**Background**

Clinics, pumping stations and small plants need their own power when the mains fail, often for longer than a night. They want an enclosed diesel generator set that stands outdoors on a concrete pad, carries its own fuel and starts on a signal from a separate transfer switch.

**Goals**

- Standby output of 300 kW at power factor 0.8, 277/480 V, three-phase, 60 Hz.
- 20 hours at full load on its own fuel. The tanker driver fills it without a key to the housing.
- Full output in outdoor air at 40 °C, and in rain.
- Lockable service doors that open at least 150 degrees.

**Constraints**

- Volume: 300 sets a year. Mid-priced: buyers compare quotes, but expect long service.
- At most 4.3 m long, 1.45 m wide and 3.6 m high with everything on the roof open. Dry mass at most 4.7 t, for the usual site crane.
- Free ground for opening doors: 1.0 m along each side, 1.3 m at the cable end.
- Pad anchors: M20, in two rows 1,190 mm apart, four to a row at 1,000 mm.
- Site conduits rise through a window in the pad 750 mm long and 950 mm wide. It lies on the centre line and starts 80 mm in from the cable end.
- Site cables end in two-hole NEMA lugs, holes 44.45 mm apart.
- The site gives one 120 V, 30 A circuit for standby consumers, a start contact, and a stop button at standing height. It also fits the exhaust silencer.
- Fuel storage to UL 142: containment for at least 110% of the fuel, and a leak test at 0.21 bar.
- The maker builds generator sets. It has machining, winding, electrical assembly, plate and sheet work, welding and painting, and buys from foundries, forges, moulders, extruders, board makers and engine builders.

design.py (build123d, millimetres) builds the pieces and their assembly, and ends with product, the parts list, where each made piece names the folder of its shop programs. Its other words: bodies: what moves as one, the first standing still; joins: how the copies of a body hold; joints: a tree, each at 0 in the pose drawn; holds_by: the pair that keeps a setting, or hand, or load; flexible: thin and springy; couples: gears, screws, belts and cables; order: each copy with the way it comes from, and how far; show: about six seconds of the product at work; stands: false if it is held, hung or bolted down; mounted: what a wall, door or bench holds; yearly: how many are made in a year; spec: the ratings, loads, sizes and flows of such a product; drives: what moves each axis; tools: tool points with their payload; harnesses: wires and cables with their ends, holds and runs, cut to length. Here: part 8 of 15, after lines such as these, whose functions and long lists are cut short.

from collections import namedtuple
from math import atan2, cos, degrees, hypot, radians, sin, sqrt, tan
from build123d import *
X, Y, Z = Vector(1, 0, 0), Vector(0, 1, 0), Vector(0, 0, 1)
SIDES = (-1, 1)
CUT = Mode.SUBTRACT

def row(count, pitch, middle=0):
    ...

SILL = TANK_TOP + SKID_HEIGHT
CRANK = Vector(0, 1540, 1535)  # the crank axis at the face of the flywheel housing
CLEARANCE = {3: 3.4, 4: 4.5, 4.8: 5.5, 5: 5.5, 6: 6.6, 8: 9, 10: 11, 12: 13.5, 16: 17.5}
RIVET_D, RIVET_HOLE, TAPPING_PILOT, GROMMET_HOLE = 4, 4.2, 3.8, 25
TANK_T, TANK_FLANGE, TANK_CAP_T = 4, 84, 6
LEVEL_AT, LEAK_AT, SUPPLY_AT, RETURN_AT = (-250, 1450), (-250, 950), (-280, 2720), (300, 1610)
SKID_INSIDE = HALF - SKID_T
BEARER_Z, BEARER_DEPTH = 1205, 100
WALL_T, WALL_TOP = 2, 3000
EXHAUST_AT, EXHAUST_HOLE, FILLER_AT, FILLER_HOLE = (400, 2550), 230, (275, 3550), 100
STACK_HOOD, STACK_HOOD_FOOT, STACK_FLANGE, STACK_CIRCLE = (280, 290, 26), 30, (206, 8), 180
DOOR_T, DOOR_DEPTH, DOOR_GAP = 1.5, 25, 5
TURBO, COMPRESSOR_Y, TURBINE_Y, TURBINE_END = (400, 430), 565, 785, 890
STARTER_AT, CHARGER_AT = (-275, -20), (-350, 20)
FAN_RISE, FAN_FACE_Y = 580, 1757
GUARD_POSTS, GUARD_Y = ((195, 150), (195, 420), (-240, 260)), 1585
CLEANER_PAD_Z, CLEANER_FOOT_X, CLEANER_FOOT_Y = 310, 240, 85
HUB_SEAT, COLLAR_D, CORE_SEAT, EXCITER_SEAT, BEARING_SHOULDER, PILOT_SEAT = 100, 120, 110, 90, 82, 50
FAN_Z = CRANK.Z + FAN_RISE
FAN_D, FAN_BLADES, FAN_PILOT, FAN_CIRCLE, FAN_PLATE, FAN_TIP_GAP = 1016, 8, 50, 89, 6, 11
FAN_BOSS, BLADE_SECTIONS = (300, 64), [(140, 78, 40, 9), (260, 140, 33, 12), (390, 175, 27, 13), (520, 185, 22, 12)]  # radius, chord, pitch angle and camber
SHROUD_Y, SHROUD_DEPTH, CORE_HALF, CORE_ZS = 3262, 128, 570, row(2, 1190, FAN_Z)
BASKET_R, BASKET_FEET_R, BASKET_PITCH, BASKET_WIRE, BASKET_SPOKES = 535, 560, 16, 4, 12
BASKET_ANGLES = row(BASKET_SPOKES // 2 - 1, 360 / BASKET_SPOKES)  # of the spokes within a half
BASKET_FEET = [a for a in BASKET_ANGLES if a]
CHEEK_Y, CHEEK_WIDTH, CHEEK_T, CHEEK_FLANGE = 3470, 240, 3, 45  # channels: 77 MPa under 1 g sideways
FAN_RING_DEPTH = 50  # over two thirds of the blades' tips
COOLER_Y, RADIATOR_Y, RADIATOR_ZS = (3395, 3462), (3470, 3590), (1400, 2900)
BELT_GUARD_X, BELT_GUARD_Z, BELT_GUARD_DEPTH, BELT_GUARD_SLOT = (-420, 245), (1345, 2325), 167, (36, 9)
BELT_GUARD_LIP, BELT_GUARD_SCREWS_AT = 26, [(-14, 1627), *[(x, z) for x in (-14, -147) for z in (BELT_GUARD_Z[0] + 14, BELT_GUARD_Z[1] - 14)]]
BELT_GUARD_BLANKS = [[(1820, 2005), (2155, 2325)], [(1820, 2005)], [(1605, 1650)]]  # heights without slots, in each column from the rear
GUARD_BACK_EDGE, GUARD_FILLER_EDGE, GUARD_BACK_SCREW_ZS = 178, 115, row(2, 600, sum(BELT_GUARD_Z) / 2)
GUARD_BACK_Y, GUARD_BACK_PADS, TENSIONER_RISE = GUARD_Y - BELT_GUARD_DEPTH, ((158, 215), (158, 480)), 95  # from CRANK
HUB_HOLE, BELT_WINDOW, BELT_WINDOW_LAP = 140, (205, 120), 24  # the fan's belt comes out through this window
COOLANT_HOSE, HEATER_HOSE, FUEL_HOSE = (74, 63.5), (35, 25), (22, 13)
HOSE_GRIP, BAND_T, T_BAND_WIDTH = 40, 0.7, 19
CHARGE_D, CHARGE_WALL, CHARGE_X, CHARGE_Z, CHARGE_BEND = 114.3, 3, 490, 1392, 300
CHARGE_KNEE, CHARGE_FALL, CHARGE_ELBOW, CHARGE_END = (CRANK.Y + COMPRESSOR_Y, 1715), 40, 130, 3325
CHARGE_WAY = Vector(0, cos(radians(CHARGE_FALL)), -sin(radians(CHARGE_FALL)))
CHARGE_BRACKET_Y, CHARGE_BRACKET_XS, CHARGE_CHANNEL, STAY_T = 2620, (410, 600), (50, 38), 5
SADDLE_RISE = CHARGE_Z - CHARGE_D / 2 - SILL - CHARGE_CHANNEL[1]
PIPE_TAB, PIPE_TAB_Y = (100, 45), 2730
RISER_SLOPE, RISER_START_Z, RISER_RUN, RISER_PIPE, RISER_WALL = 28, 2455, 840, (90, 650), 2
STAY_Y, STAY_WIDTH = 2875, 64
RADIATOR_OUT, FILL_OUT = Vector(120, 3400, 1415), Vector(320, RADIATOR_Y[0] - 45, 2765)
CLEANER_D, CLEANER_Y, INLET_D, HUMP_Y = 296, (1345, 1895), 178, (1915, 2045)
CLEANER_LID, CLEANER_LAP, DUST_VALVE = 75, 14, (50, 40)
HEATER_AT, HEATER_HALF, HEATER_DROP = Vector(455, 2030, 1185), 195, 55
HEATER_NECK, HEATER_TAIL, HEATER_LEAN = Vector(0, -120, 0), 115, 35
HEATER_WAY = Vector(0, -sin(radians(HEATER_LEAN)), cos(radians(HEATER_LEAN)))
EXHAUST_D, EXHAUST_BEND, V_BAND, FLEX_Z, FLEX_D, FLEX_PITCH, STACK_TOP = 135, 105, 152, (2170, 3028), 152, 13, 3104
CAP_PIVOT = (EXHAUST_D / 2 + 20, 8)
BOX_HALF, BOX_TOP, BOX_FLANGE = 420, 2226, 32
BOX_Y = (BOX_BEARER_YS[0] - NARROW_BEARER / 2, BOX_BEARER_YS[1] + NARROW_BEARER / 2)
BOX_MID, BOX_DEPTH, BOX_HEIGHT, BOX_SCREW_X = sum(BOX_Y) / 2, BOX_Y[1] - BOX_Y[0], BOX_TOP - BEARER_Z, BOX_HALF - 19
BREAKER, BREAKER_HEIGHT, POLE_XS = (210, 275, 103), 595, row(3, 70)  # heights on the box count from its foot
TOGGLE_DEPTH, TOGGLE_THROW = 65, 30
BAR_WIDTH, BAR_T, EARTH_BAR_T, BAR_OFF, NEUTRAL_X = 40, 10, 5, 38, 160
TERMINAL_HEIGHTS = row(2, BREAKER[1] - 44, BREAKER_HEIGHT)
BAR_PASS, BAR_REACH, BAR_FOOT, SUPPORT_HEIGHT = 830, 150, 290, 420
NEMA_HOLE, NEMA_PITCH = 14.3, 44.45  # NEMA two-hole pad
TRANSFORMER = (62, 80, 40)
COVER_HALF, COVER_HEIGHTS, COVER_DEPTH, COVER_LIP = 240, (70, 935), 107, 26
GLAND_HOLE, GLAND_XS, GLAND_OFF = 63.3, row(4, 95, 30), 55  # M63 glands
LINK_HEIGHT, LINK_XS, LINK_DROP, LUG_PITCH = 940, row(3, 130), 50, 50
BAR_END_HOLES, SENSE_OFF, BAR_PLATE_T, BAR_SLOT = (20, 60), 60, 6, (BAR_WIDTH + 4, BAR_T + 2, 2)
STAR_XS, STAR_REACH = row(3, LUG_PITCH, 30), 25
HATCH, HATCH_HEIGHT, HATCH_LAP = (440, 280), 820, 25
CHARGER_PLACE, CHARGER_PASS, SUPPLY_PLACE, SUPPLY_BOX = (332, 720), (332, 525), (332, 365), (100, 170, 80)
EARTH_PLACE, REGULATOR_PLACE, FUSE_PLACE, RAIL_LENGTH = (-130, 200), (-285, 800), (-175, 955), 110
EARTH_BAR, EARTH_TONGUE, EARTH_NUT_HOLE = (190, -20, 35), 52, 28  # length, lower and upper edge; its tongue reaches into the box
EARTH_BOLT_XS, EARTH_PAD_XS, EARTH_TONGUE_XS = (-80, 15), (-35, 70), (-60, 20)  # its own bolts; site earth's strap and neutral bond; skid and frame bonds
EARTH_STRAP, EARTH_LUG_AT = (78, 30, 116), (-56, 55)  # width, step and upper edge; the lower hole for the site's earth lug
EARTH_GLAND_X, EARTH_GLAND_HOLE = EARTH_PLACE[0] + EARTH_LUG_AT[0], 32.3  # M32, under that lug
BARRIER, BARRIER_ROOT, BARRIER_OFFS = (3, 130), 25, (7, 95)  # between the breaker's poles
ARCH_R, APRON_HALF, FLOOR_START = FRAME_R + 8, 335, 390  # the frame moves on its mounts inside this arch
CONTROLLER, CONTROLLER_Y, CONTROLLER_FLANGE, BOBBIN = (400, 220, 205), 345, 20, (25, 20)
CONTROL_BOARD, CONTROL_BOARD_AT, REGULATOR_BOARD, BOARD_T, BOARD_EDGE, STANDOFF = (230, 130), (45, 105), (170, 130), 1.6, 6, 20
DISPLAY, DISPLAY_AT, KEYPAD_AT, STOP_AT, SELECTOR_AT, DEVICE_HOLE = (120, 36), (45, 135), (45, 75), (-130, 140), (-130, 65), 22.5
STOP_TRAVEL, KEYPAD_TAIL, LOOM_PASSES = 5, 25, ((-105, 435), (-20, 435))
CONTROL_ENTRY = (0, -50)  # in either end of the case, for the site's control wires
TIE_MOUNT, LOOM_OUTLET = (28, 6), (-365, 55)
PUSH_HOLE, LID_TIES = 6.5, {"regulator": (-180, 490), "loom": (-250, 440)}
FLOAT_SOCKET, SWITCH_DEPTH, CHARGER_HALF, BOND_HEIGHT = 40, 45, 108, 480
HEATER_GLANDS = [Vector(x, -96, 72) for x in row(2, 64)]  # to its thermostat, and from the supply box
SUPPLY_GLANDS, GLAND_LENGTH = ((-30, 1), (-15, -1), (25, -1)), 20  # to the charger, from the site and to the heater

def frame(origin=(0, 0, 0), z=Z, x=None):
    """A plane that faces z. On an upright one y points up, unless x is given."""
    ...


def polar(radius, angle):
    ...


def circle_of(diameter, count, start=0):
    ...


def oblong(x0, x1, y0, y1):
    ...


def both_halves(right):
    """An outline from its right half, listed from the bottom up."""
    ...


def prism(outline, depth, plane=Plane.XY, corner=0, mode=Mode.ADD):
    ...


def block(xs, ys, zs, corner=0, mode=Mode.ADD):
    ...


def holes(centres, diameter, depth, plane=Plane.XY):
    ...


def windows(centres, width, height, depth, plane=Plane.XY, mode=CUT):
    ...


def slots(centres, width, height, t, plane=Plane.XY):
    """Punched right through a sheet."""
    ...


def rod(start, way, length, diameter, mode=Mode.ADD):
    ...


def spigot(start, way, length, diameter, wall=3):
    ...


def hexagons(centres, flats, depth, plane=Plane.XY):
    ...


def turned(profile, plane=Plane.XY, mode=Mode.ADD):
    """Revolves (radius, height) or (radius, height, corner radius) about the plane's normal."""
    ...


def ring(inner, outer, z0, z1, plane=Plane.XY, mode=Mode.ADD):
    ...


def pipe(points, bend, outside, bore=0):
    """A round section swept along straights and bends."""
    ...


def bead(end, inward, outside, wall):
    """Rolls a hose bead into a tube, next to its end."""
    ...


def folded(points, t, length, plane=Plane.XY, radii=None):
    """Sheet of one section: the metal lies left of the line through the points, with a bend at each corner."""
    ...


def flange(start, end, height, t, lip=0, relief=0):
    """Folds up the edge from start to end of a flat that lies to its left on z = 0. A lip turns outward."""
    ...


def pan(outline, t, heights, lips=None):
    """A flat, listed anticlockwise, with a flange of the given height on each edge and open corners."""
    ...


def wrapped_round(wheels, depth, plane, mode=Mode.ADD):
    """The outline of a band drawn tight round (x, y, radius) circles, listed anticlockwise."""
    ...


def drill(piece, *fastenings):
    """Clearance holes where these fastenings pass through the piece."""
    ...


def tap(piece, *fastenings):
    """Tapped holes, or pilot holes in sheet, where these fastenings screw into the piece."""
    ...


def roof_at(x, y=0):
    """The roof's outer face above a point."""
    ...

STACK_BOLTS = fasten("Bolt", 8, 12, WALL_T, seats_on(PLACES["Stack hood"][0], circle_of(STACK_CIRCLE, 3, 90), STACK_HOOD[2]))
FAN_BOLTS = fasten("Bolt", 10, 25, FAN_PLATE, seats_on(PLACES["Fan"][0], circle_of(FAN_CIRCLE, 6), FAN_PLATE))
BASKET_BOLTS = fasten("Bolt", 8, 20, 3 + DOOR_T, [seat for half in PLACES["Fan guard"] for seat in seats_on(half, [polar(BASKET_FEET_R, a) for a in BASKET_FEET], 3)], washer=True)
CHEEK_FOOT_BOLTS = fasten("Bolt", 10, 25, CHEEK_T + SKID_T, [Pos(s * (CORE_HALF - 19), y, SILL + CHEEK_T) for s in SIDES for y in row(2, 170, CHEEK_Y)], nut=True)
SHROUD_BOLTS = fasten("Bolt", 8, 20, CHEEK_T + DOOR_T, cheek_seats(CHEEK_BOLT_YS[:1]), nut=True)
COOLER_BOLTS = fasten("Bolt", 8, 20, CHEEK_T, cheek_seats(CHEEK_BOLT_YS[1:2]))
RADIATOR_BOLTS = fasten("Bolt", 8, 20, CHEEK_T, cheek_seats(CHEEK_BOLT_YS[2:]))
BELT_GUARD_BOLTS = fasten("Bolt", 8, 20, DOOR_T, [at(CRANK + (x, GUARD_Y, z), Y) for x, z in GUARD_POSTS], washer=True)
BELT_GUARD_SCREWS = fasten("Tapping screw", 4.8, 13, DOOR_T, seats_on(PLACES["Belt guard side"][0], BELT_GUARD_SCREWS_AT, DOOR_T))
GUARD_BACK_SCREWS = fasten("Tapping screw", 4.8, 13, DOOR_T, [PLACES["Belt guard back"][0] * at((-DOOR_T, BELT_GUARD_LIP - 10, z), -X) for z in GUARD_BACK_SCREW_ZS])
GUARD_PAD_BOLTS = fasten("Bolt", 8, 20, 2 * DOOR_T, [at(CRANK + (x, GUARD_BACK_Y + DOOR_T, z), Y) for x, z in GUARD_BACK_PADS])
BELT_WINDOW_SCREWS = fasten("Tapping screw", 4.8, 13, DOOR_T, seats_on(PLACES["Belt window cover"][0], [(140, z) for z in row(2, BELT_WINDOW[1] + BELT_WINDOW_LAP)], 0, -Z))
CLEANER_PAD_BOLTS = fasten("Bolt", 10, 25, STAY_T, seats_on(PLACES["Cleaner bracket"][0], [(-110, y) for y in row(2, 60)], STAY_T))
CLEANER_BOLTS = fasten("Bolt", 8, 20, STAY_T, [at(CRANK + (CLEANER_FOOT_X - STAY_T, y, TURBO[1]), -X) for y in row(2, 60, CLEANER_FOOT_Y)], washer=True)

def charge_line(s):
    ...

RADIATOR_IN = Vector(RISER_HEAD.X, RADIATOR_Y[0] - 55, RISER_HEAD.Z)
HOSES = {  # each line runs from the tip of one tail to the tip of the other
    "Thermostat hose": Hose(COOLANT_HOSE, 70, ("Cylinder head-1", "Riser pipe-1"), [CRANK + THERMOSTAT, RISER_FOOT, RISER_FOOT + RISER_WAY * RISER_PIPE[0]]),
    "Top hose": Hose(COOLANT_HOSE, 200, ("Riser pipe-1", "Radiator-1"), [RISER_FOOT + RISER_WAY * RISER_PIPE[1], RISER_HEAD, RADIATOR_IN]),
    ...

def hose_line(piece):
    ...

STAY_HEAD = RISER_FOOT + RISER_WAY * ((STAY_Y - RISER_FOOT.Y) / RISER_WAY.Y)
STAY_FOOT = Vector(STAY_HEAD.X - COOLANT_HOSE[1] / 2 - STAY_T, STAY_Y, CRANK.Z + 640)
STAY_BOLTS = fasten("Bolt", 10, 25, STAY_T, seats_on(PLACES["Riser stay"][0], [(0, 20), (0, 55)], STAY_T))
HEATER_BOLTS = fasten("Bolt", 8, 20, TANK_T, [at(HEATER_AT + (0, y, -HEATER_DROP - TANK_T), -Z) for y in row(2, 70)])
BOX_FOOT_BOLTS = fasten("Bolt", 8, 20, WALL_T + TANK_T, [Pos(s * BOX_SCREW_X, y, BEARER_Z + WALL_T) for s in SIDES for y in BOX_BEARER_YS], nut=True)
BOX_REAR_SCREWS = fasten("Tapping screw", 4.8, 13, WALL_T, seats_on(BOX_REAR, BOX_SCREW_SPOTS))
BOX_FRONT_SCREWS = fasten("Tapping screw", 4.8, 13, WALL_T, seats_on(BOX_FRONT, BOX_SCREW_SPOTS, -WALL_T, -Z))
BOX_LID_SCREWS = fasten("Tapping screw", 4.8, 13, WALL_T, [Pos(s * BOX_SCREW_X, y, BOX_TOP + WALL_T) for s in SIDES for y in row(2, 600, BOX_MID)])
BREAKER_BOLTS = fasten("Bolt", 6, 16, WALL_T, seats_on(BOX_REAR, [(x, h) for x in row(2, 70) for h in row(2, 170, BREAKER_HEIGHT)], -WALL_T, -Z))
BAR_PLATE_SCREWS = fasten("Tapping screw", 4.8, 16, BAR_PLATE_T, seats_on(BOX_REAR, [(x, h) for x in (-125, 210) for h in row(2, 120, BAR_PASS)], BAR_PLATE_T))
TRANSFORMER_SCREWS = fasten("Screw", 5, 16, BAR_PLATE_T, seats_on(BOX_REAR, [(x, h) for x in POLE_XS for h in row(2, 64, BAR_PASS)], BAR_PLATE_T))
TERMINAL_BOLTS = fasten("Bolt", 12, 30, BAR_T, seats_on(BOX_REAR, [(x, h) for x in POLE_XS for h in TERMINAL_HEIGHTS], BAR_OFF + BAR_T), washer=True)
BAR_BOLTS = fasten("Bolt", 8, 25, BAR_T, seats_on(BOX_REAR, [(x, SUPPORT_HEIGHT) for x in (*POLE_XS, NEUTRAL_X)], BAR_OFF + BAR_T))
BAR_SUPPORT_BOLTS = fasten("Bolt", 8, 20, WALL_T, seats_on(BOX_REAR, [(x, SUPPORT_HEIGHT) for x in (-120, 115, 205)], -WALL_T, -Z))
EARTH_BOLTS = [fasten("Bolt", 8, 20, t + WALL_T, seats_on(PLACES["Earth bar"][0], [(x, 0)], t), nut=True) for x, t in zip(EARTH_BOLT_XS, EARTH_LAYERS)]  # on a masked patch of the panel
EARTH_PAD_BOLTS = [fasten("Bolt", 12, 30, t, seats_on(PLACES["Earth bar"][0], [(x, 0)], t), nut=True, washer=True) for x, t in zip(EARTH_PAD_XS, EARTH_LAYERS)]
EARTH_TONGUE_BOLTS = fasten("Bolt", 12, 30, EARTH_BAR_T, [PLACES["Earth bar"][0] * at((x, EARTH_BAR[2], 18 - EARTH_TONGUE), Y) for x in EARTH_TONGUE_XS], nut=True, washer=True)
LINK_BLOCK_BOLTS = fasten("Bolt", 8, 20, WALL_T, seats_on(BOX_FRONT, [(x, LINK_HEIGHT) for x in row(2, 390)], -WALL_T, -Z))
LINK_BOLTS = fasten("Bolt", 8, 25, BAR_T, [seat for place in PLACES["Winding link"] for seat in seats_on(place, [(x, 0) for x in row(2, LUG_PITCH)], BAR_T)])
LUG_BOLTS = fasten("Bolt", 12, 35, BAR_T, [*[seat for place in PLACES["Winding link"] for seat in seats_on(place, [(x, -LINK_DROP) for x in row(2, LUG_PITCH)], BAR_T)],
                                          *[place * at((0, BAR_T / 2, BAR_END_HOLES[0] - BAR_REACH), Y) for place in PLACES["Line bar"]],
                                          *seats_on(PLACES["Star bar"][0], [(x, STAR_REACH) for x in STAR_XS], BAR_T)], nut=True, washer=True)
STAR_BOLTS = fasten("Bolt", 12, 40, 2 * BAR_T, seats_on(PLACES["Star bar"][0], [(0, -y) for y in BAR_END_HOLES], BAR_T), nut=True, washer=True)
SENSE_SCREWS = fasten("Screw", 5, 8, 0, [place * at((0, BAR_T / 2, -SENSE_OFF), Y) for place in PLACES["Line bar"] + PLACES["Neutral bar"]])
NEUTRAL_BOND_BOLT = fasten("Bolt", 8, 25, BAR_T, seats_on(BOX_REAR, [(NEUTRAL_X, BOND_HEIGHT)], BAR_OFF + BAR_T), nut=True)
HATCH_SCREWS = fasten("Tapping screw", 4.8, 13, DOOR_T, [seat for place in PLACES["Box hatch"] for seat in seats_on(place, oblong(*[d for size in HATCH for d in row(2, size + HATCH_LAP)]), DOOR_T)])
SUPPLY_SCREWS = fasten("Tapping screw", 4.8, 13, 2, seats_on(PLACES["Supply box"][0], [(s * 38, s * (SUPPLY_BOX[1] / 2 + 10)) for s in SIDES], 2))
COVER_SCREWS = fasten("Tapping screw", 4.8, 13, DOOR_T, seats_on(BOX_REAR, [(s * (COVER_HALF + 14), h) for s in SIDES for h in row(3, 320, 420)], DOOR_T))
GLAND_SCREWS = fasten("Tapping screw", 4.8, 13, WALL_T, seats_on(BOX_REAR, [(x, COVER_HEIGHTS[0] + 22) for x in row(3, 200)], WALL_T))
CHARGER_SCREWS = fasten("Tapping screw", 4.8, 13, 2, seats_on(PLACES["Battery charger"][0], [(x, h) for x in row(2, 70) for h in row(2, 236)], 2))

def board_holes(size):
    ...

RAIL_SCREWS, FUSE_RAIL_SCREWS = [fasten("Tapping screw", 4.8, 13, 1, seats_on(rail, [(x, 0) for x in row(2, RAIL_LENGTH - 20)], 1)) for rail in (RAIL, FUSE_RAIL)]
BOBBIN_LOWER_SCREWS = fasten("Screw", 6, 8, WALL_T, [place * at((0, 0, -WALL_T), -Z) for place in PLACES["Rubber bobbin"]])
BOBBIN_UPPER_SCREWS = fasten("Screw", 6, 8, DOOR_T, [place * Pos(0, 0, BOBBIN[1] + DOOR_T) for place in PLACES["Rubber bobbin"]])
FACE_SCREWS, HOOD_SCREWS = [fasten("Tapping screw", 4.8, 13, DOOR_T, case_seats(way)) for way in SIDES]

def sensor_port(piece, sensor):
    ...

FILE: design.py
def make_pilot_rotor():
    with BuildPart() as rotor:
        ring(PILOT_SEAT, 111, 5, 45)
    return rotor.part


# ======== Cooling


def make_fan_shroud():
    with BuildPart() as shroud:
        pan(oblong(-CORE_HALF, CORE_HALF, *[z - FAN_Z for z in CORE_ZS]), DOOR_T, 4 * [SHROUD_DEPTH])
        holes([(0, 0)], FAN_D + 2 * FAN_TIP_GAP, DOOR_T)
        drill("Fan shroud", BASKET_BOLTS, SHROUD_BOLTS)
    return shroud.part


def make_fan_ring():
    bore = FAN_D + 2 * FAN_TIP_GAP
    with BuildPart() as band:
        ring(bore, bore + 2 * DOOR_T, 0, FAN_RING_DEPTH)
    return band.part


def make_fan_guard():
    """One of two halves, so that it comes off round the fan's hub."""
    eye, rim_height, crown = 87, 58, 118
    dish = lambda r: rim_height + (crown - rim_height) * (BASKET_R - r) / (BASKET_R - eye)
    hoops = [(BASKET_R, z) for z in range(10, rim_height, BASKET_PITCH)] + [(r, dish(r)) for r in range(eye, BASKET_R + 1, BASKET_PITCH)]
    with BuildPart() as guard:
        with BuildSketch(Plane.XZ.rotated((0, 0, -90))):
            with Locations(*hoops):
                Rectangle(BASKET_WIRE, BASKET_WIRE)
        revolve(revolution_arc=180)
        with BuildPart(mode=Mode.PRIVATE) as spoke:
            prism([(BASKET_R + 1, 0), (BASKET_R + 7, 0), (BASKET_R + 7, rim_height + 6), (eye - 4, crown + 7), (eye - 4, crown + 1), (BASKET_R + 1, rim_height)], 6, Plane.XZ.offset(-3))
        with Locations(*[Rot(0, 0, a) for a in BASKET_ANGLES], *[Pos(4, 0) * Rot(0, 0, 90 * s) for s in SIDES]):
            add(spoke.part)
        with BuildSketch():
            with Locations(*[Rot(0, 0, a) * Pos(BASKET_FEET_R - 7, 0) for a in BASKET_FEET]):
                SlotOverall(40, 26)
        extrude(amount=3)
        drill("Fan guard", BASKET_BOLTS)
    return guard.part


def fan_blade():
    with BuildPart() as blade:
        for r, chord, pitch, camber in BLADE_SECTIONS:
            with BuildSketch(frame((r, 0, FAN_PLATE / 2), X, Vector(0, *polar(1, pitch)))):
                with BuildLine():
                    face = ThreePointArc((-chord / 2, 1), (0, 5 - camber), (chord / 2, 1))
                    back = ThreePointArc((-chord / 2, -1), (0, -camber - 2), (chord / 2, -1))
                    Line(face @ 0, back @ 0)
                    Line(face @ 1, back @ 1)
                make_face()
        loft()
        Cylinder(FAN_D / 2, FAN_D, mode=Mode.INTERSECT)
    return blade.part


def make_fan():
    blade, (boss, depth) = fan_blade(), FAN_BOSS
    with BuildPart() as fan:
        rod((0, 0, 0), Z, FAN_PLATE, boss)
        ring(boss - 24, boss, *row(2, depth, FAN_PLATE / 2))
        with PolarLocations(0, FAN_BLADES, 180 / FAN_BLADES):
            add(blade)
        holes([(0, 0)], FAN_PILOT, FAN_PLATE)
        drill("Fan", FAN_BOLTS)
    return fan.part


def make_radiator_cheek():
    heel, foot = 3 * CHEEK_T, CHEEK_WIDTH - 6 * CHEEK_T
    with BuildPart() as cheek:
        pan(oblong(*row(2, CHEEK_WIDTH), heel, CORE_ZS[1] - SILL), CHEEK_T, (0, CHEEK_FLANGE, 0, CHEEK_FLANGE))
        folded([(heel, CHEEK_T), (0, CHEEK_T), (0, CHEEK_T - CHEEK_FLANGE)], CHEEK_T, foot, Plane.YZ.offset(-foot / 2))
        drill("Radiator cheek", CHEEK_FOOT_BOLTS, SHROUD_BOLTS, COOLER_BOLTS, RADIATOR_BOLTS)
    return cheek.part


def make_charge_cooler():
    depth, header = COOLER_Y[1] - COOLER_Y[0], CORE_HALF - 70
    with BuildPart() as cooler:
        block((-CORE_HALF, CORE_HALF), (0, depth), CORE_ZS)
        windows([(0, z) for z in row(48, 24, FAN_Z)], 2 * header, 11, depth, Plane.XZ.offset(-depth))  # air ways between the tubes, fins
        for s in SIDES:
            prism([(s * x, z) for x, z in ((CHARGE_X - 75, CHARGE_Z - 70), (CORE_HALF, CHARGE_Z - 70), (CORE_HALF, CORE_ZS[0] + 10), (header, CORE_ZS[0] + 10), (CHARGE_X - 75, CHARGE_Z + 60))], depth, Plane.XZ.offset(-depth), corner=8)
            spigot((s * CHARGE_X, CHARGE_END - COOLER_Y[0], CHARGE_Z), Y, 110, CHARGE_D)
            bead((s * CHARGE_X, CHARGE_END - COOLER_Y[0], CHARGE_Z), Y, CHARGE_D, CHARGE_WALL)
        tap("Charge cooler", COOLER_BOLTS)
    return cooler.part


def make_radiator():
    depth, back = RADIATOR_Y[1] - RADIATOR_Y[0], Y * RADIATOR_Y[0]
    neck = Vector(*FILLER_AT, RADIATOR_ZS[1]) - back
    with BuildPart() as radiator:
        block((-CORE_HALF, CORE_HALF), (6, depth - 6), CORE_ZS)
        windows([(x, FAN_Z) for x in row(2, 2 * CORE_HALF - 20)], 20, CORE_ZS[1] - CORE_ZS[0] + 20, depth, Plane.XZ.offset(-depth), Mode.ADD)  # side members
        windows([(x, FAN_Z) for x in row(60, 18)], 11, CORE_ZS[1] - CORE_ZS[0] - 20, depth, Plane.XZ.offset(-depth))  # air ways between the tubes, fins
        prism(oblong(0, depth, RADIATOR_ZS[0], CORE_ZS[0]), 2 * CORE_HALF, Plane.YZ.offset(-CORE_HALF), corner=8)
        block((-CORE_HALF, CORE_HALF), (0, depth), (CORE_ZS[1], RADIATOR_ZS[1]))
        fillet(radiator.edges().filter_by(Axis.X).group_by(Axis.Z)[-1], 32)
        windows([(x, CORE_ZS[1] + 85) for x in row(7, 160)], 14, 130, 5, Plane.XZ, Mode.ADD)  # the top tank's ribs
        hexagons([(-300, 0)], 22, 14, frame((0, depth / 2, RADIATOR_ZS[0]), -Z))  # drain plug
        spigot(RADIATOR_IN - back, Y, 70, COOLANT_HOSE[1])
        spigot(FILL_OUT - back, Y, 60, HEATER_HOSE[1])
        block(row(2, 90, RADIATOR_OUT.X), (RADIATOR_OUT.Y - back.Y - 45, 30), (RADIATOR_OUT.Z + 45, CORE_ZS[0] - 6), 12)
        spigot(RADIATOR_OUT - back, Z, 70, COOLANT_HOSE[1])
        turned([(0, -15), (26, -15), (26, 50), (36, 50), (36, 64, 5), (0, 64)], frame(neck))  # pressure cap
        prism(oblong(*row(2, 92), *row(2, 22)), 4, frame(neck + Z * 52), corner=8)
        prism(oblong(*row(2, 56), *row(2, 10)), 24, frame(neck + Z * 64), corner=4)  # the wing that fingers turn it by, through the roof's hole
        pipe([neck + Z * 38, neck + (70, 0, 38), neck + (70, 0, 8)], 14, 10)  # overflow
        tap("Radiator", RADIATOR_BOLTS)
        sensor_port("Radiator", "Coolant level switch")
    return radiator.part


def make_belt_guard():
    (_, right), (low, high), lip, root = BELT_GUARD_X, BELT_GUARD_Z, BELT_GUARD_LIP, 3 * DOOR_T
    with BuildPart() as guard:
        pan(oblong(*BELT_GUARD_X, *BELT_GUARD_Z), DOOR_T, (BELT_GUARD_DEPTH, lip, BELT_GUARD_DEPTH, BELT_GUARD_DEPTH - root))
        for tab in ([(right - root, low), (right, low), (right, low + lip)], [(right, high - lip), (right, high), (right - root, high)]):
            folded(tab, DOOR_T, 40, Plane.XY.offset(BELT_GUARD_DEPTH - 40))
        holes([(0, FAN_Z)], HUB_HOLE, DOOR_T)
        prism(oblong(0, BELT_WINDOW[0], *row(2, BELT_WINDOW[1], FAN_Z)), DOOR_T, corner=10, mode=CUT)
        drill("Belt guard", BELT_GUARD_BOLTS)
        tap("Belt guard", BELT_GUARD_SCREWS, GUARD_BACK_SCREWS, BELT_WINDOW_SCREWS)
    return guard.part


def make_belt_guard_side():
    columns = zip(row(3, BELT_GUARD_SLOT[0] + 5, -80), BELT_GUARD_BLANKS)
    vents = [(x, z) for x, blanks in columns for z in row(56, 16, sum(BELT_GUARD_Z) / 2) if not any(low < z < high for low, high in blanks)]
    with BuildPart() as side:
        prism(oblong(-BELT_GUARD_DEPTH, 0, *BELT_GUARD_Z), DOOR_T, corner=3)
        slots(vents, *BELT_GUARD_SLOT, DOOR_T)
        drill("Belt guard side", BELT_GUARD_SCREWS)
    return side.part


def make_belt_window_cover():
    (reach, height), lap = BELT_WINDOW, BELT_WINDOW_LAP
    with BuildPart() as cover:
        prism(oblong(0, reach + lap, *row(2, height + 2 * lap)), DOOR_T, corner=5)
        holes([(0, 0)], HUB_HOLE, DOOR_T)
        drill("Belt window cover", BELT_WINDOW_SCREWS)
    return cover.part


def make_belt_guard_back():
    """Slides in from the left, round the charging alternator's nose, the guard's post, the crankshaft and the fan's bracket. The gear case lies behind its slots."""
    (left, _), (low, high) = BELT_GUARD_X, BELT_GUARD_Z
    width = GUARD_BACK_EDGE - left
    with BuildPart() as back:
        folded([(width, 0), (0, 0), (0, BELT_GUARD_LIP)], DOOR_T, high - low, Plane.XY.offset(low))
        with BuildSketch(Plane.XZ):
            for (x, z), d in ((CHARGER_AT, 70), (GUARD_POSTS[2], 32), ((0, 0), 156), ((0, FAN_RISE), 136), ((-25, FAN_RISE + TENSIONER_RISE - 15), 60)):
                with Locations((x - left + width / 2, CRANK.Z + z)):
                    SlotCenterToCenter(width, d)
        extrude(amount=DOOR_T, mode=CUT)
        drill("Belt guard back", GUARD_BACK_SCREWS, GUARD_PAD_BOLTS)
    return back.part


def make_belt_guard_filler():
    """Laps the guard's back, and closes it up to the side panel. Its x runs to the left."""
    right, (low, high) = -BELT_GUARD_X[1] + 2, [z - CRANK.Z for z in BELT_GUARD_Z]
    with BuildPart() as filler:
        prism(oblong(right, -GUARD_FILLER_EDGE, low + 2, high - 2), DOOR_T)
        flange((right, high - 30), (right, low + 30), BELT_GUARD_LIP, DOOR_T, relief=DOOR_T)
        with BuildSketch():
            with Locations(*[(50 - x, z) for x, z in GUARD_POSTS[:2]]):
                SlotCenterToCenter(100, 28)
        extrude(amount=DOOR_T, mode=CUT)
        drill("Belt guard filler", GUARD_PAD_BOLTS)
    return filler.part


# ======== Intake, charge air and exhaust


def make_air_cleaner():
    """Open at the rear, under its lid. For a new element it comes out by the side door: two bolts and one hose clamp."""
    r, length, tail = CLEANER_D / 2, CLEANER_Y[1] - CLEANER_Y[0], HUMP_Y[0] + HOSE_GRIP - CLEANER_Y[0]
    grid = [(a, z) for a in row(12, 11) for z in row(9, 31) if hypot(a / 68, z / 150) < 1]
    with BuildPart() as cleaner:
        turned([(r, 0), (r, CLEANER_LAP), (r + 3, CLEANER_LAP), (r + 3, CLEANER_LAP + 6), (r, CLEANER_LAP + 6), (r, length - 14), (r + 3, length - 14), (r + 3, length + 8, 3), (r - 5, length + 8, 3), (r - 5, length),
                (INLET_D / 2, length), (INLET_D / 2, tail), (INLET_D / 2 - 3, tail), (INLET_D / 2 - 3, length - 3), (r - 2, length - 3), (r - 2, 0)])
        with Locations(*[Rot(0, 0, 180 + a) * Pos(r, 0, 170 + z) for a, z in grid]):
            Box(12, 25, 27, mode=CUT)
        block((r - 12, TURBO[0] - CLEANER_FOOT_X), (-30, 30), row(2, 110, CRANK.Y + CLEANER_FOOT_Y - CLEANER_Y[0]))
        tap("Air cleaner", CLEANER_BOLTS)
    return cleaner.part


def make_air_cleaner_lid():
    """The dust cup. Its baffle holds the element on its seal, and three clips catch behind the can's bead."""
    r, (valve, reach), middle = CLEANER_D / 2, DUST_VALVE, -CLEANER_LID / 2
    with BuildPart() as lid:
        turned([(0, -CLEANER_LID), (r + 2, -CLEANER_LID, 10), (r + 2, CLEANER_LAP), (r, CLEANER_LAP), (r, 0), (INLET_D / 2, 0), (INLET_D / 2, -1), (r + 1, -1), (r + 1, 1 - CLEANER_LID, 9), (0, 1 - CLEANER_LID)])
        rod((2 - r, 0, middle), -X, 16, valve)
        block((-r - reach, -r), row(2, valve - 2), row(2, 8, middle), 3)  # the dust valve's lips
        for x, z, size in ((r + 5, 4, (3, 22, 46)), (r + 3, -15, (3, 22, 8)), (r + 2.5, CLEANER_LAP + 9.5, (4, 22, 7))):  # each clip's back, root and hook
            with Locations(*[Rot(0, 0, a) * Pos(x, 0, z) for a in (35, 155, 275)]):
                Box(*size)
    return lid.part


def make_air_filter_element():
    with BuildPart() as element:
        ring(INLET_D, CLEANER_D - 40, 0, CLEANER_Y[1] - CLEANER_Y[0] - 3)
    return element.part


def make_cleaner_bracket():
    with BuildPart() as bracket:
        pan(oblong(-140, 0, -55, 55), STAY_T, (0, TURBO[1] - CLEANER_PAD_Z + 30, 0, 0))
        drill("Cleaner bracket", CLEANER_PAD_BOLTS, CLEANER_BOLTS)
    return bracket.part


def humped_hose(bore, outside, length, hump):
    mid, wall = length / 2, (outside - bore) / 2
    half = mid - HOSE_GRIP
    with BuildPart() as sleeve:
        turned([(bore / 2, 0), (outside / 2, 0), (outside / 2, mid - half - 2), (outside / 2 + hump, mid, half / 2 + wall), (outside / 2, mid + half + 2), (outside / 2, length),
                (bore / 2, length), (bore / 2, mid + half), (bore / 2 + hump - 1, mid, half / 2), (bore / 2, mid - half)])
    return sleeve.part


def make_hump_hose():
    return humped_hose(INLET_D, 192, HUMP_Y[1] - HUMP_Y[0], 16)


def make_charge_hose():
    """As it sits, stretched over the two beads."""
    outside, length = 125, 2 * HOSE_GRIP + 20
    plain = humped_hose(CHARGE_D, outside, length, 6)
    with BuildPart() as hose:
        add(plain)
        for z, inward in ((HOSE_GRIP, -Z), (length - HOSE_GRIP, Z)):
            bead((0, 0, z), inward, outside, (outside - CHARGE_D) / 2)
    return hose.part


def make_hose_clamp(d):
    width, t, worm = (12, BAND_T, 5) if d > 30 else (9, 0.6, 4)
    with BuildPart() as band:
        for wall, mode in ((0, Mode.ADD), (t, CUT)):  # the worm's housing
            block((-6, 6), (d / 2 - 1, d / 2 + worm + 2 - wall), (wall, width - wall), mode=mode)
        rod((-9, (d + worm) / 2 + 1.6, width / 2), X, 15, worm)
        rod((0, 0, 0), Z, width, d, CUT)
        ring(d, d + 2 * t, 0, width)
    return band.part


def make_t_bolt_clamp(d):
    r, mid = d / 2, T_BAND_WIDTH / 2
    with BuildPart() as band:
        for x in row(2, 30):  # the band's loops round the bolt's head and its trunnion
            ring(11 - 2 * BAND_T, 11, 0, T_BAND_WIDTH, frame((x, r + 4, 0)))
        rod((-22, r + 5, mid), X, 75, 6)
        ring(d, d + 2 * BAND_T, 0, T_BAND_WIDTH)
    return band.part


def charge_tube():
    line = charge_line(1)
    pipe([p - line[0] for p in line], CHARGE_BEND, CHARGE_D, CHARGE_D - 2 * CHARGE_WALL)


def make_charge_pipe():
    start, _, end = charge_line(1)
    with BuildPart() as tube:
        charge_tube()
        bead((0, 0, 0), CHARGE_WAY, CHARGE_D, CHARGE_WALL)
        bead(end - start, -Y, CHARGE_D, CHARGE_WALL)
    return tube.part


def make_pipe_bracket():
    """A rolled channel, toes down on the skid."""
    (width, height), (inner, outer) = CHARGE_CHANNEL, CHARGE_BRACKET_XS
    with BuildPart() as bracket:
        prism(both_halves([(width / 2 - STAY_T, height - STAY_T), (width / 2 - STAY_T, 0), (width / 2, 0), (width / 2, height)]), outer - inner, Plane.YZ.offset(inner))
        holes([(x, 0) for x in row(2, CHARGE_D + 8, CHARGE_X)], CLEARANCE[8], height)
    return bracket.part


def make_pipe_saddle():
    foot, length = -CHARGE_D / 2 - SADDLE_RISE, CHARGE_D + 32
    with BuildPart() as saddle:
        folded([(-14, -18), (-14, foot), (14, foot), (14, -18)], 3, length, Plane.YZ.offset(-length / 2))
        rod((0, -14, 0), Y, 28, CHARGE_D, CUT)
        holes([(x, 0) for x in row(2, CHARGE_D + 8)], CLEARANCE[8], SADDLE_RISE, Plane.XY.offset(foot))
    return saddle.part


def make_pipe_tab():
    with BuildPart() as tab:
        block(*[row(2, size) for size in PIPE_TAB], (0, STAY_T), 6)
        with BuildSketch():
            with Locations((-24, 0)):
                SlotOverall(28, CLEARANCE[10])
        extrude(amount=STAY_T, mode=CUT)
    return tab.part


def make_charge_pipe_u_bolt(d=CHARGE_D, saddle=SADDLE_RISE):
    r, leg = d / 2 + 4, d / 2 + saddle + STAY_T + 12
    with BuildPart() as bolt:
        with BuildLine(Plane.XZ):
            Line((r, -leg), (r, 0))
            ThreePointArc((r, 0), (0, r), (-r, 0))
            Line((-r, 0), (-r, -leg))
        with BuildSketch(frame((r, 0, -leg))):
            Circle(4)
        sweep()
    return bolt.part


def make_riser_u_bolt():
    return make_charge_pipe_u_bolt(COOLANT_HOSE[1], 0)


def make_exhaust_elbow():
    run, rise = EXHAUST_AT[1] - CRANK.Y - TURBINE_END, FLEX_Z[0] - CRANK.Z - TURBO[1]
    with BuildPart() as elbow:
        pipe([(0, 0, 0), (0, run, 0), (0, run, rise)], EXHAUST_BEND, EXHAUST_D, EXHAUST_D - 4)
        ring(EXHAUST_D - 2, V_BAND, 0, 6, frame(z=Y))
    return elbow.part


def make_exhaust_flex():
    r, length = EXHAUST_D / 2, STACK_TOP - FLEX_Z[0]
    folds = [(radius, z + FLEX_PITCH * f) for z in range(0, FLEX_Z[1] - FLEX_Z[0], FLEX_PITCH) for radius, f in ((r, 0), (FLEX_D / 2, 0.3), (FLEX_D / 2, 0.7))]
    hood = roof_at(*EXHAUST_AT)
    seat = hood.origin.Z + (STACK_HOOD[2] - WALL_T) / hood.z_dir.Z - FLEX_Z[0]
    with BuildPart() as flex:
        turned([(r - 2, 0), *folds, (r, FLEX_Z[1] - FLEX_Z[0]), (r, length), (r - 2, length)])
        ring(EXHAUST_D - 1, STACK_FLANGE[0], -STACK_FLANGE[1], 0, frame((0, 0, seat), hood.z_dir))  # flange at the roof's slope
        tap("Exhaust flex", STACK_BOLTS)
    return flex.part


def make_v_band_clamp():
    r, half = V_BAND / 2, 6 + BAND_T
    with BuildPart() as band:
        turned([(r - 7, -half), (r + BAND_T, -half), (r + BAND_T, half), (r - 7, half), (r - 7, 6), (r, 6), (r, -6), (r - 7, -6)])
        for wall, mode in ((0, Mode.ADD), (BAND_T, CUT)):  # the band's loops round the T-bolt
            block((-r - 18 + wall, -r - 0.3 - wall), (wall - 60, 15 - wall), (-half, half), mode=mode)
        rod((-r - 10, 15, 0), -Y, 125, 6)
    return band.part


def make_rain_cap_collar():
    y, z = CAP_PIVOT
    with BuildPart() as collar:
        ring(EXHAUST_D, EXHAUST_D + 5, -30, -4)
        block((-7, 7), (EXHAUST_D / 2 + 1, y + 9), (-30, -12))
        block((-7, 7), (y - 9, y + 9), (-12, z + 9))
        block((-2, 2), (y - 12, y + 9), (-30, z + 9), mode=CUT)
        rod((-7, y, z), X, 14, 6)
    return collar.part


def make_rain_cap_flap():
    y, z = CAP_PIVOT
    with BuildPart() as flap:
        rod((0, 0, 0), Z, 2, EXHAUST_D + 10)
        prism([(-30, 2), (y + 50, 2), (y + 50, 20), (y - 20, 20)], 3.6, Plane.YZ.offset(-1.8))
        rod((-2, y, z), X, 4, 6.2, CUT)
    return flap.part


# ======== Coolant and fuel


def make_hose(piece):
    line, run = hose_line(piece), HOSES[piece]
    with BuildPart() as hose:
        pipe([p - line[0] for p in line], run.bend, *run.size)
    return hose.part


def riser_tube():
    ring(COOLANT_HOSE[1] - 2 * RISER_WALL, COOLANT_HOSE[1], 0, RISER_PIPE[1] - RISER_PIPE[0])


def make_riser_pipe():
    with BuildPart() as tube:
        riser_tube()
        bead((0, 0, 0), Z, COOLANT_HOSE[1], RISER_WALL)
        bead((0, 0, RISER_PIPE[1] - RISER_PIPE[0]), -Z, COOLANT_HOSE[1], RISER_WALL)
    return tube.part


def make_riser_stay():
    rise = STAY_HEAD.Z - STAY_FOOT.Z
    with BuildPart() as stay:
        prism(both_halves([(20, 0), (20, rise - 80), (STAY_WIDTH / 2, rise - 55), (STAY_WIDTH / 2, rise + 48)]), STAY_T, corner=5)
        holes([(x, rise + y) for x, y in circle_of(COOLANT_HOSE[1] + 8, 2, 90 + RISER_SLOPE)], CLEARANCE[8], STAY_T)
        drill("Riser stay", STAY_BOLTS)
    return stay.part


def make_block_heater():
    with BuildPart() as heater:
        turned([(0, -150), (46, -150, 20), (46, 150, 20), (0, 150)], frame(z=Y))
        block((-30, 30), (-55, 55), (-HEATER_DROP, -20))
        block((-52, 52), (-78, 78), (30, 95), 8)  # terminal box
        block((-56, 56), (-82, 82), (95, 108), 10)
        for gland in HEATER_GLANDS:
            hexagons([(0, 0)], 22, GLAND_LENGTH, frame(gland, Y))
        spigot(HEATER_NECK, HEATER_WAY, HEATER_TAIL, HEATER_HOSE[1])
        spigot((0, HEATER_HALF, 0), -Y, 70, HEATER_HOSE[1])
        rod((0, -135, 0), Y, 270, 50, CUT)
        tap("Block heater", HEATER_BOLTS)
    return heater.part


def make_heater_bracket():
    reach = SKID_INSIDE - HEATER_AT.X + 40
    with BuildPart() as bracket:
        folded([(65, -40), (65, 0), (-65, 0), (-65, -40)], TANK_T, reach, Plane.YZ.offset(-reach))
        drill("Heater bracket", HEATER_BOLTS)
    return bracket.part


# ======== Junction box, breaker and bars


def make_box_side():
    with BuildPart() as side:
        pan(oblong(*row(2, BOX_DEPTH), 0, BOX_HEIGHT), WALL_T, 4 * [BOX_FLANGE])
        prism(oblong(*row(2, HATCH[0]), *row(2, HATCH[1], HATCH_HEIGHT)), WALL_T, corner=10, mode=CUT)
        drill("Box side", BOX_FOOT_BOLTS)
        tap("Box side", BOX_REAR_SCREWS, BOX_FRONT_SCREWS, BOX_LID_SCREWS, HATCH_SCREWS)
        slots([(x, y) for x in row(3, 200) for y in row(20, 20, 300)], 185, 10, WALL_T)  # the alternator's air inlet
    return side.part


def make_box_hatch():  # gives a way to the links, the fuses and the regulator
    with BuildPart() as hatch:
        block(*[row(2, size + 2 * HATCH_LAP) for size in HATCH], (0, DOOR_T), 8)
        drill("Box hatch", HATCH_SCREWS)
    return hatch.part

def make_box_rear():
    with BuildPart() as panel:
        prism(oblong(-BOX_HALF, BOX_HALF, 0, BOX_HEIGHT - 2), WALL_T)
        prism(oblong(-110, 195, *row(2, 100, BAR_PASS)), WALL_T, corner=5, mode=CUT)  # one window for all phases, so that no steel rings a single bar
        holes([(REGULATOR_PLACE[0] + x, REGULATOR_PLACE[1] + y) for x, y in board_holes(REGULATOR_BOARD)], 4.2, WALL_T)
        drill("Box rear", BOX_REAR_SCREWS, BREAKER_BOLTS, BAR_SUPPORT_BOLTS, *EARTH_BOLTS)
        holes([CHARGER_PASS], GROMMET_HOLE, WALL_T)
        holes([(EARTH_PLACE[0] + x, EARTH_PLACE[1]) for x in EARTH_PAD_XS], EARTH_NUT_HOLE, WALL_T)  # the terminals' nuts bear on copper only
        windows([(EARTH_PLACE[0], EARTH_PLACE[1] + EARTH_BAR[2] - EARTH_BAR_T)], EARTH_BAR[0] + 4, 2 * EARTH_BAR_T + 2, WALL_T)
        tap("Box rear", BAR_PLATE_SCREWS, COVER_SCREWS, GLAND_SCREWS, CHARGER_SCREWS, SUPPLY_SCREWS, FUSE_RAIL_SCREWS)
    return panel.part


def make_box_front():
    r, axis = ARCH_R, CRANK.Z - BEARER_Z
    with BuildPart() as panel:
        prism(oblong(-BOX_HALF, BOX_HALF, 0, BOX_HEIGHT - 2), WALL_T)
        wrapped_round([(0, -r, r), (0, axis, r)], WALL_T, Plane.XY, CUT)
        holes([LOOM_OUTLET], GROMMET_HOLE, WALL_T)
        drill("Box front", BOX_FRONT_SCREWS, LINK_BLOCK_BOLTS)
    return panel.part


def make_box_floor():  # its apron closes the front panel's arch under the frame
    half, front, axis = BOX_HALF - BOX_FLANGE - 2, BOX_Y[1] - 2, CRANK.Z - BEARER_Z
    with BuildPart() as floor:
        prism(oblong(-half, half, FLOOR_START, front), WALL_T)
        flange((APRON_HALF, front), (-APRON_HALF, front), axis, WALL_T, relief=WALL_T)
        rod((0, front, axis), -Y, WALL_T, 2 * ARCH_R, CUT)
        holes([LEAK_AT], GROMMET_HOLE, WALL_T)
    return floor.part


def make_box_lid():
    with BuildPart() as lid:
        pan(oblong(*row(2, 2 * BOX_HALF + 6), *row(2, BOX_DEPTH + 10)), WALL_T, 4 * [20])
        holes([(x, BOX_MID - y) for x, y in LOOM_PASSES], GROMMET_HOLE, WALL_T)
        holes([(x, BOX_MID - y) for x, y in LID_TIES.values()], PUSH_HOLE, WALL_T)
        drill("Box lid", BOX_LID_SCREWS, BOBBIN_LOWER_SCREWS)
    return lid.part


def make_breaker():
    width, height, depth = BREAKER
    with BuildPart() as breaker:
        block(row(2, width), row(2, height), (0, depth), 4)
        block((-45, 45), (-55, 55), (depth, depth + 7), 4)
        windows([(x, s * height / 2) for x in POLE_XS for s in SIDES], BAR_WIDTH + 6, 90, depth, Plane.XY.offset(BAR_OFF))
        block((-12.1, 12.1), (-26, 26), (TOGGLE_DEPTH - 14, depth + 7), mode=CUT)
        rod((-13, 0, TOGGLE_DEPTH), X, 26, 8)
        holes([(x, -42) for x in row(3, 26)], 10, 3, Plane.XY.offset(depth + 4))  # the trip unit's dials
        windows([(x + d, 19) for x in POLE_XS for d in row(4, 10)], 5, 22, 6, frame((0, height / 2, 0), -Y))  # the arc chutes' vents
        windows([(x, (height - BARRIER_ROOT) / 2) for x in row(2, POLE_XS[1] - POLE_XS[0])], BARRIER[0], BARRIER_ROOT, BARRIER_OFFS[1] - BARRIER_OFFS[0], Plane.XY.offset(BARRIER_OFFS[0]))
        tap("Breaker", BREAKER_BOLTS, TERMINAL_BOLTS)
    return breaker.part


def make_breaker_toggle():
    with BuildPart() as toggle:
        wrapped_round([(0, 0, 11), (0, 75, 7)], 24, Plane.YZ.offset(-12))
        rod((-12, 0, 0), X, 24, 8.1, CUT)
    return toggle.part


def make_phase_barrier():  # keeps the gas of one arc chute from the next pole's bar
    t, height = BARRIER
    with BuildPart() as barrier:
        block(row(2, t), (-BARRIER_ROOT, height), BARRIER_OFFS)
    return barrier.part


def make_bar_plate():
    with BuildPart() as plate:
        prism(oblong(-140, 225, BREAKER_HEIGHT + BREAKER[1] / 2 + 0.5 - BAR_PASS, 75), BAR_PLATE_T)  # covers the steel behind the arc chutes' vents
        for x in (*POLE_XS, NEUTRAL_X):
            prism(oblong(*row(2, BAR_SLOT[0], x), *row(2, BAR_SLOT[1])), BAR_PLATE_T, corner=BAR_SLOT[2], mode=CUT)
        drill("Bar plate", BAR_PLATE_SCREWS, TRANSFORMER_SCREWS)
    return plate.part


def make_current_transformer():
    width, height, depth = TRANSFORMER
    with BuildPart() as transformer:
        block(row(2, width), row(2, height), (-depth, 0), 6)
        block(row(2, BAR_WIDTH + 2), row(2, BAR_T + 2), (-depth, 0), mode=CUT)
        tap("Current transformer", TRANSFORMER_SCREWS)
    return transformer.part


def bent_bar(drop):
    """A bar that passes the rear panel and turns down; its inner end has the holes of a 40 mm bar end."""
    outer = BAR_OFF + BAR_T
    folded([(BAR_T / 2, -BAR_REACH), (BAR_T / 2, outer), (-drop, outer)], BAR_T, BAR_WIDTH, Plane.YZ.offset(-BAR_WIDTH / 2))
    holes([(0, z - BAR_REACH) for z in BAR_END_HOLES], CLEARANCE[12], BAR_T, Plane.XZ.offset(-BAR_T / 2))
    holes([(0, -SENSE_OFF)], SENSE_SCREWS.d, BAR_T, Plane.XZ.offset(-BAR_T / 2))


def make_line_bar():
    with BuildPart() as bar:
        bent_bar(BAR_PASS - TERMINAL_HEIGHTS[1] + 20)
        drill("Line bar", TERMINAL_BOLTS)
    return bar.part


def make_neutral_bar():
    with BuildPart() as bar:
        bent_bar(BAR_PASS - BAR_FOOT)
        holes([(0, BAR_FOOT - BAR_PASS + 16 + k * NEMA_PITCH) for k in range(2)], NEMA_HOLE, BAR_T, Plane.XY.offset(BAR_OFF))
        drill("Neutral bar", BAR_BOLTS, NEUTRAL_BOND_BOLT)
    return bar.part


def make_load_bar():
    with BuildPart() as bar:
        prism(oblong(*row(2, BAR_WIDTH), 0, TERMINAL_HEIGHTS[0] + 20 - BAR_FOOT), BAR_T)
        holes([(0, 16 + k * NEMA_PITCH) for k in range(2)], NEMA_HOLE, BAR_T)
        drill("Load bar", TERMINAL_BOLTS, BAR_BOLTS)
    return bar.part


def make_bar_support():
    with BuildPart() as support:
        block((-140, 225), (-20, 20), (0, BAR_OFF))
        tap("Bar support", BAR_BOLTS, BAR_SUPPORT_BOLTS)
    return support.part


def make_earth_bar():
    length, low, high = EARTH_BAR
    with BuildPart() as bar:
        folded([(high, -EARTH_TONGUE), (high, EARTH_BAR_T), (low, EARTH_BAR_T)], EARTH_BAR_T, length, Plane.YZ.offset(-length / 2))
        drill("Earth bar", *EARTH_BOLTS, *EARTH_PAD_BOLTS, EARTH_TONGUE_BOLTS)
    return bar.part


def make_earth_strap():  # brings the site's earth lug out beside the phases' lugs, with room for nuts behind it
    (width, step, top), (x, y) = EARTH_STRAP, EARTH_LUG_AT
    with BuildPart() as strap:
        folded([(EARTH_BAR[1], EARTH_BAR_T), (step, EARTH_BAR_T), (step, BAR_OFF), (top, BAR_OFF)], EARTH_BAR_T, width, Plane.YZ.offset(-EARTH_BAR[0] / 2))
        holes([(x, y + k * NEMA_PITCH) for k in range(2)], NEMA_HOLE, EARTH_BAR_T, Plane.XY.offset(BAR_OFF))
        drill("Earth strap", EARTH_BOLTS[0], EARTH_PAD_BOLTS[0])
    return strap.part


def make_link_block():
    with BuildPart() as support:
        block((-215, 215), (-20, 20), (0, BAR_OFF))
        tap("Link block", LINK_BOLTS, LINK_BLOCK_BOLTS)
    return support.part


def make_winding_link():  # joins the two halves of a phase in series
    with BuildPart() as link:
        block(row(2, LUG_PITCH + BAR_WIDTH), (-LINK_DROP - BAR_WIDTH / 2, BAR_WIDTH / 2), (0, BAR_T), 5)
        drill("Winding link", LINK_BOLTS, LUG_BOLTS)
    return link.part


def make_star_bar():  # joins the three phases' ends to the neutral
    half, (first, _, last) = BAR_WIDTH / 2, STAR_XS
    with BuildPart() as bar:
        prism([(-half, -76), (half, -76), (half, 5), (last + half, 5), (last + half, STAR_REACH + half), (first - half, STAR_REACH + half), (first - half, 5), (-half, 5)], BAR_T, corner=5)
        drill("Star bar", LUG_BOLTS, STAR_BOLTS)
    return bar.part


def make_breaker_cover():
    with BuildPart() as cover:
        pan(oblong(-COVER_HALF, COVER_HALF, *COVER_HEIGHTS), DOOR_T, (0, COVER_DEPTH, COVER_DEPTH - 1, COVER_DEPTH), (0, COVER_LIP, 0, COVER_LIP))
        prism(oblong(-46, 46, *row(2, 112, BREAKER_HEIGHT)), DOOR_T, corner=4, mode=CUT)
        drill("Breaker cover", COVER_SCREWS)
    return cover.part


def make_gland_plate():  # of aluminium, as single cores pass it
    half = COVER_HALF - 4
    with BuildPart() as plate:
        pan(oblong(-half, half, 3 - COVER_DEPTH, 0), WALL_T, (0, 0, 35, 0))
        holes([(x, -GLAND_OFF) for x in GLAND_XS], GLAND_HOLE, WALL_T)
        holes([(EARTH_GLAND_X, -GLAND_OFF)], EARTH_GLAND_HOLE, WALL_T)
        drill("Gland plate", GLAND_SCREWS)
    return plate.part


def make_gland_blank(hole=GLAND_HOLE):
    r = hole / 2
    with BuildPart() as blank:
        turned([(0, 0), (r - 3, 0), (r - 3, -7), (r - 1, -7), (r + 0.7, -WALL_T - 0.1), (r, -WALL_T - 0.1), (r, 0), (r + 4, 0), (r + 4, 2), (0, 2)])
    return blank.part


def make_earth_gland_blank():
    return make_gland_blank(EARTH_GLAND_HOLE)


def make_battery_charger():
    with BuildPart() as charger:
        block((-55, 55), (-128, 128), (0, 2), 5)
        block((-55, 55), (-CHARGER_HALF, CHARGER_HALF), (2, 75), 5)
        windows([(x, 0) for x in row(8, 12)], 6, 2 * CHARGER_HALF, 12, Plane.XY.offset(63))
        drill("Battery charger", CHARGER_SCREWS)
    return charger.part


def make_supply_box():
    width, height, depth = SUPPLY_BOX
    with BuildPart() as box:
        block(row(2, width), row(2, height + 40), (0, 2), 5)
        block(row(2, width), row(2, height), (2, depth), 5)
        windows([(x, 0) for x in row(2, 18)], 17.5, 45, 6, Plane.XY.offset(depth), Mode.ADD)  # the breakers' noses and handles
        windows([(x, 6) for x in row(2, 18)], 10, 8, 10, Plane.XY.offset(depth + 6), Mode.ADD)
        for x, s in SUPPLY_GLANDS:
            rod((x, s * height / 2, depth / 2), Y * s, GLAND_LENGTH, 22)
        drill("Supply box", SUPPLY_SCREWS)
    return box.part


def make_control_board(size=CONTROL_BOARD):
    with BuildPart() as board:
        block(row(2, size[0]), row(2, size[1]), (0, BOARD_T))
        holes(board_holes(size), 3.2, BOARD_T)
    return board.part


def make_regulator_board():
    return make_control_board(REGULATOR_BOARD)


def make_standoff(d, length):
    with BuildPart() as standoff:
        ring(d, 4.2, 0, length)
    return standoff.part


# ======== Controller


def case_half():
    pan(oblong(*row(2, CONTROLLER[0]), 0, CONTROLLER[2] - DOOR_T - 0.3), DOOR_T, (CONTROLLER[1], 0, 0, 0))


def make_controller_face():
    with BuildPart() as face:
        case_half()
        windows([DISPLAY_AT], *DISPLAY, DOOR_T)
        windows([(KEYPAD_AT[0] + KEYPAD_TAIL, KEYPAD_AT[1])], 14, 4, DOOR_T)
        holes([STOP_AT, SELECTOR_AT], DEVICE_HOLE, DOOR_T)  # 22 mm devices
        holes([(CONTROL_BOARD_AT[0] + x, CONTROL_BOARD_AT[1] + y) for x, y in board_holes(CONTROL_BOARD)], 4.2, DOOR_T)
        holes([(-x, y - CONTROLLER_Y) for x, y in LOOM_PASSES], GROMMET_HOLE, DOOR_T, Plane.XZ.offset(-DOOR_T))
        drill("Controller face", FACE_SCREWS, BOBBIN_UPPER_SCREWS)
        tap("Controller face", RAIL_SCREWS)
    return face.part


def make_controller_hood():
    with BuildPart() as hood:
        case_half()
        drill("Controller hood", HOOD_SCREWS)
    return hood.part


def make_controller_end():
    with BuildPart() as end:
        pan(oblong(*row(2, CONTROLLER[1] - 2 * DOOR_T), *row(2, CONTROLLER[2] - 2 * DOOR_T)), DOOR_T, 4 * [CONTROLLER_FLANGE])
        holes([CONTROL_ENTRY], GROMMET_HOLE, DOOR_T)
        tap("Controller end", FACE_SCREWS, HOOD_SCREWS)
    return end.part


def make_rubber_bobbin():
    with BuildPart() as bobbin:
        rod((0, 0, 0), Z, BOBBIN[1], BOBBIN[0])
        tap("Rubber bobbin", BOBBIN_LOWER_SCREWS, BOBBIN_UPPER_SCREWS)
    return bobbin.part
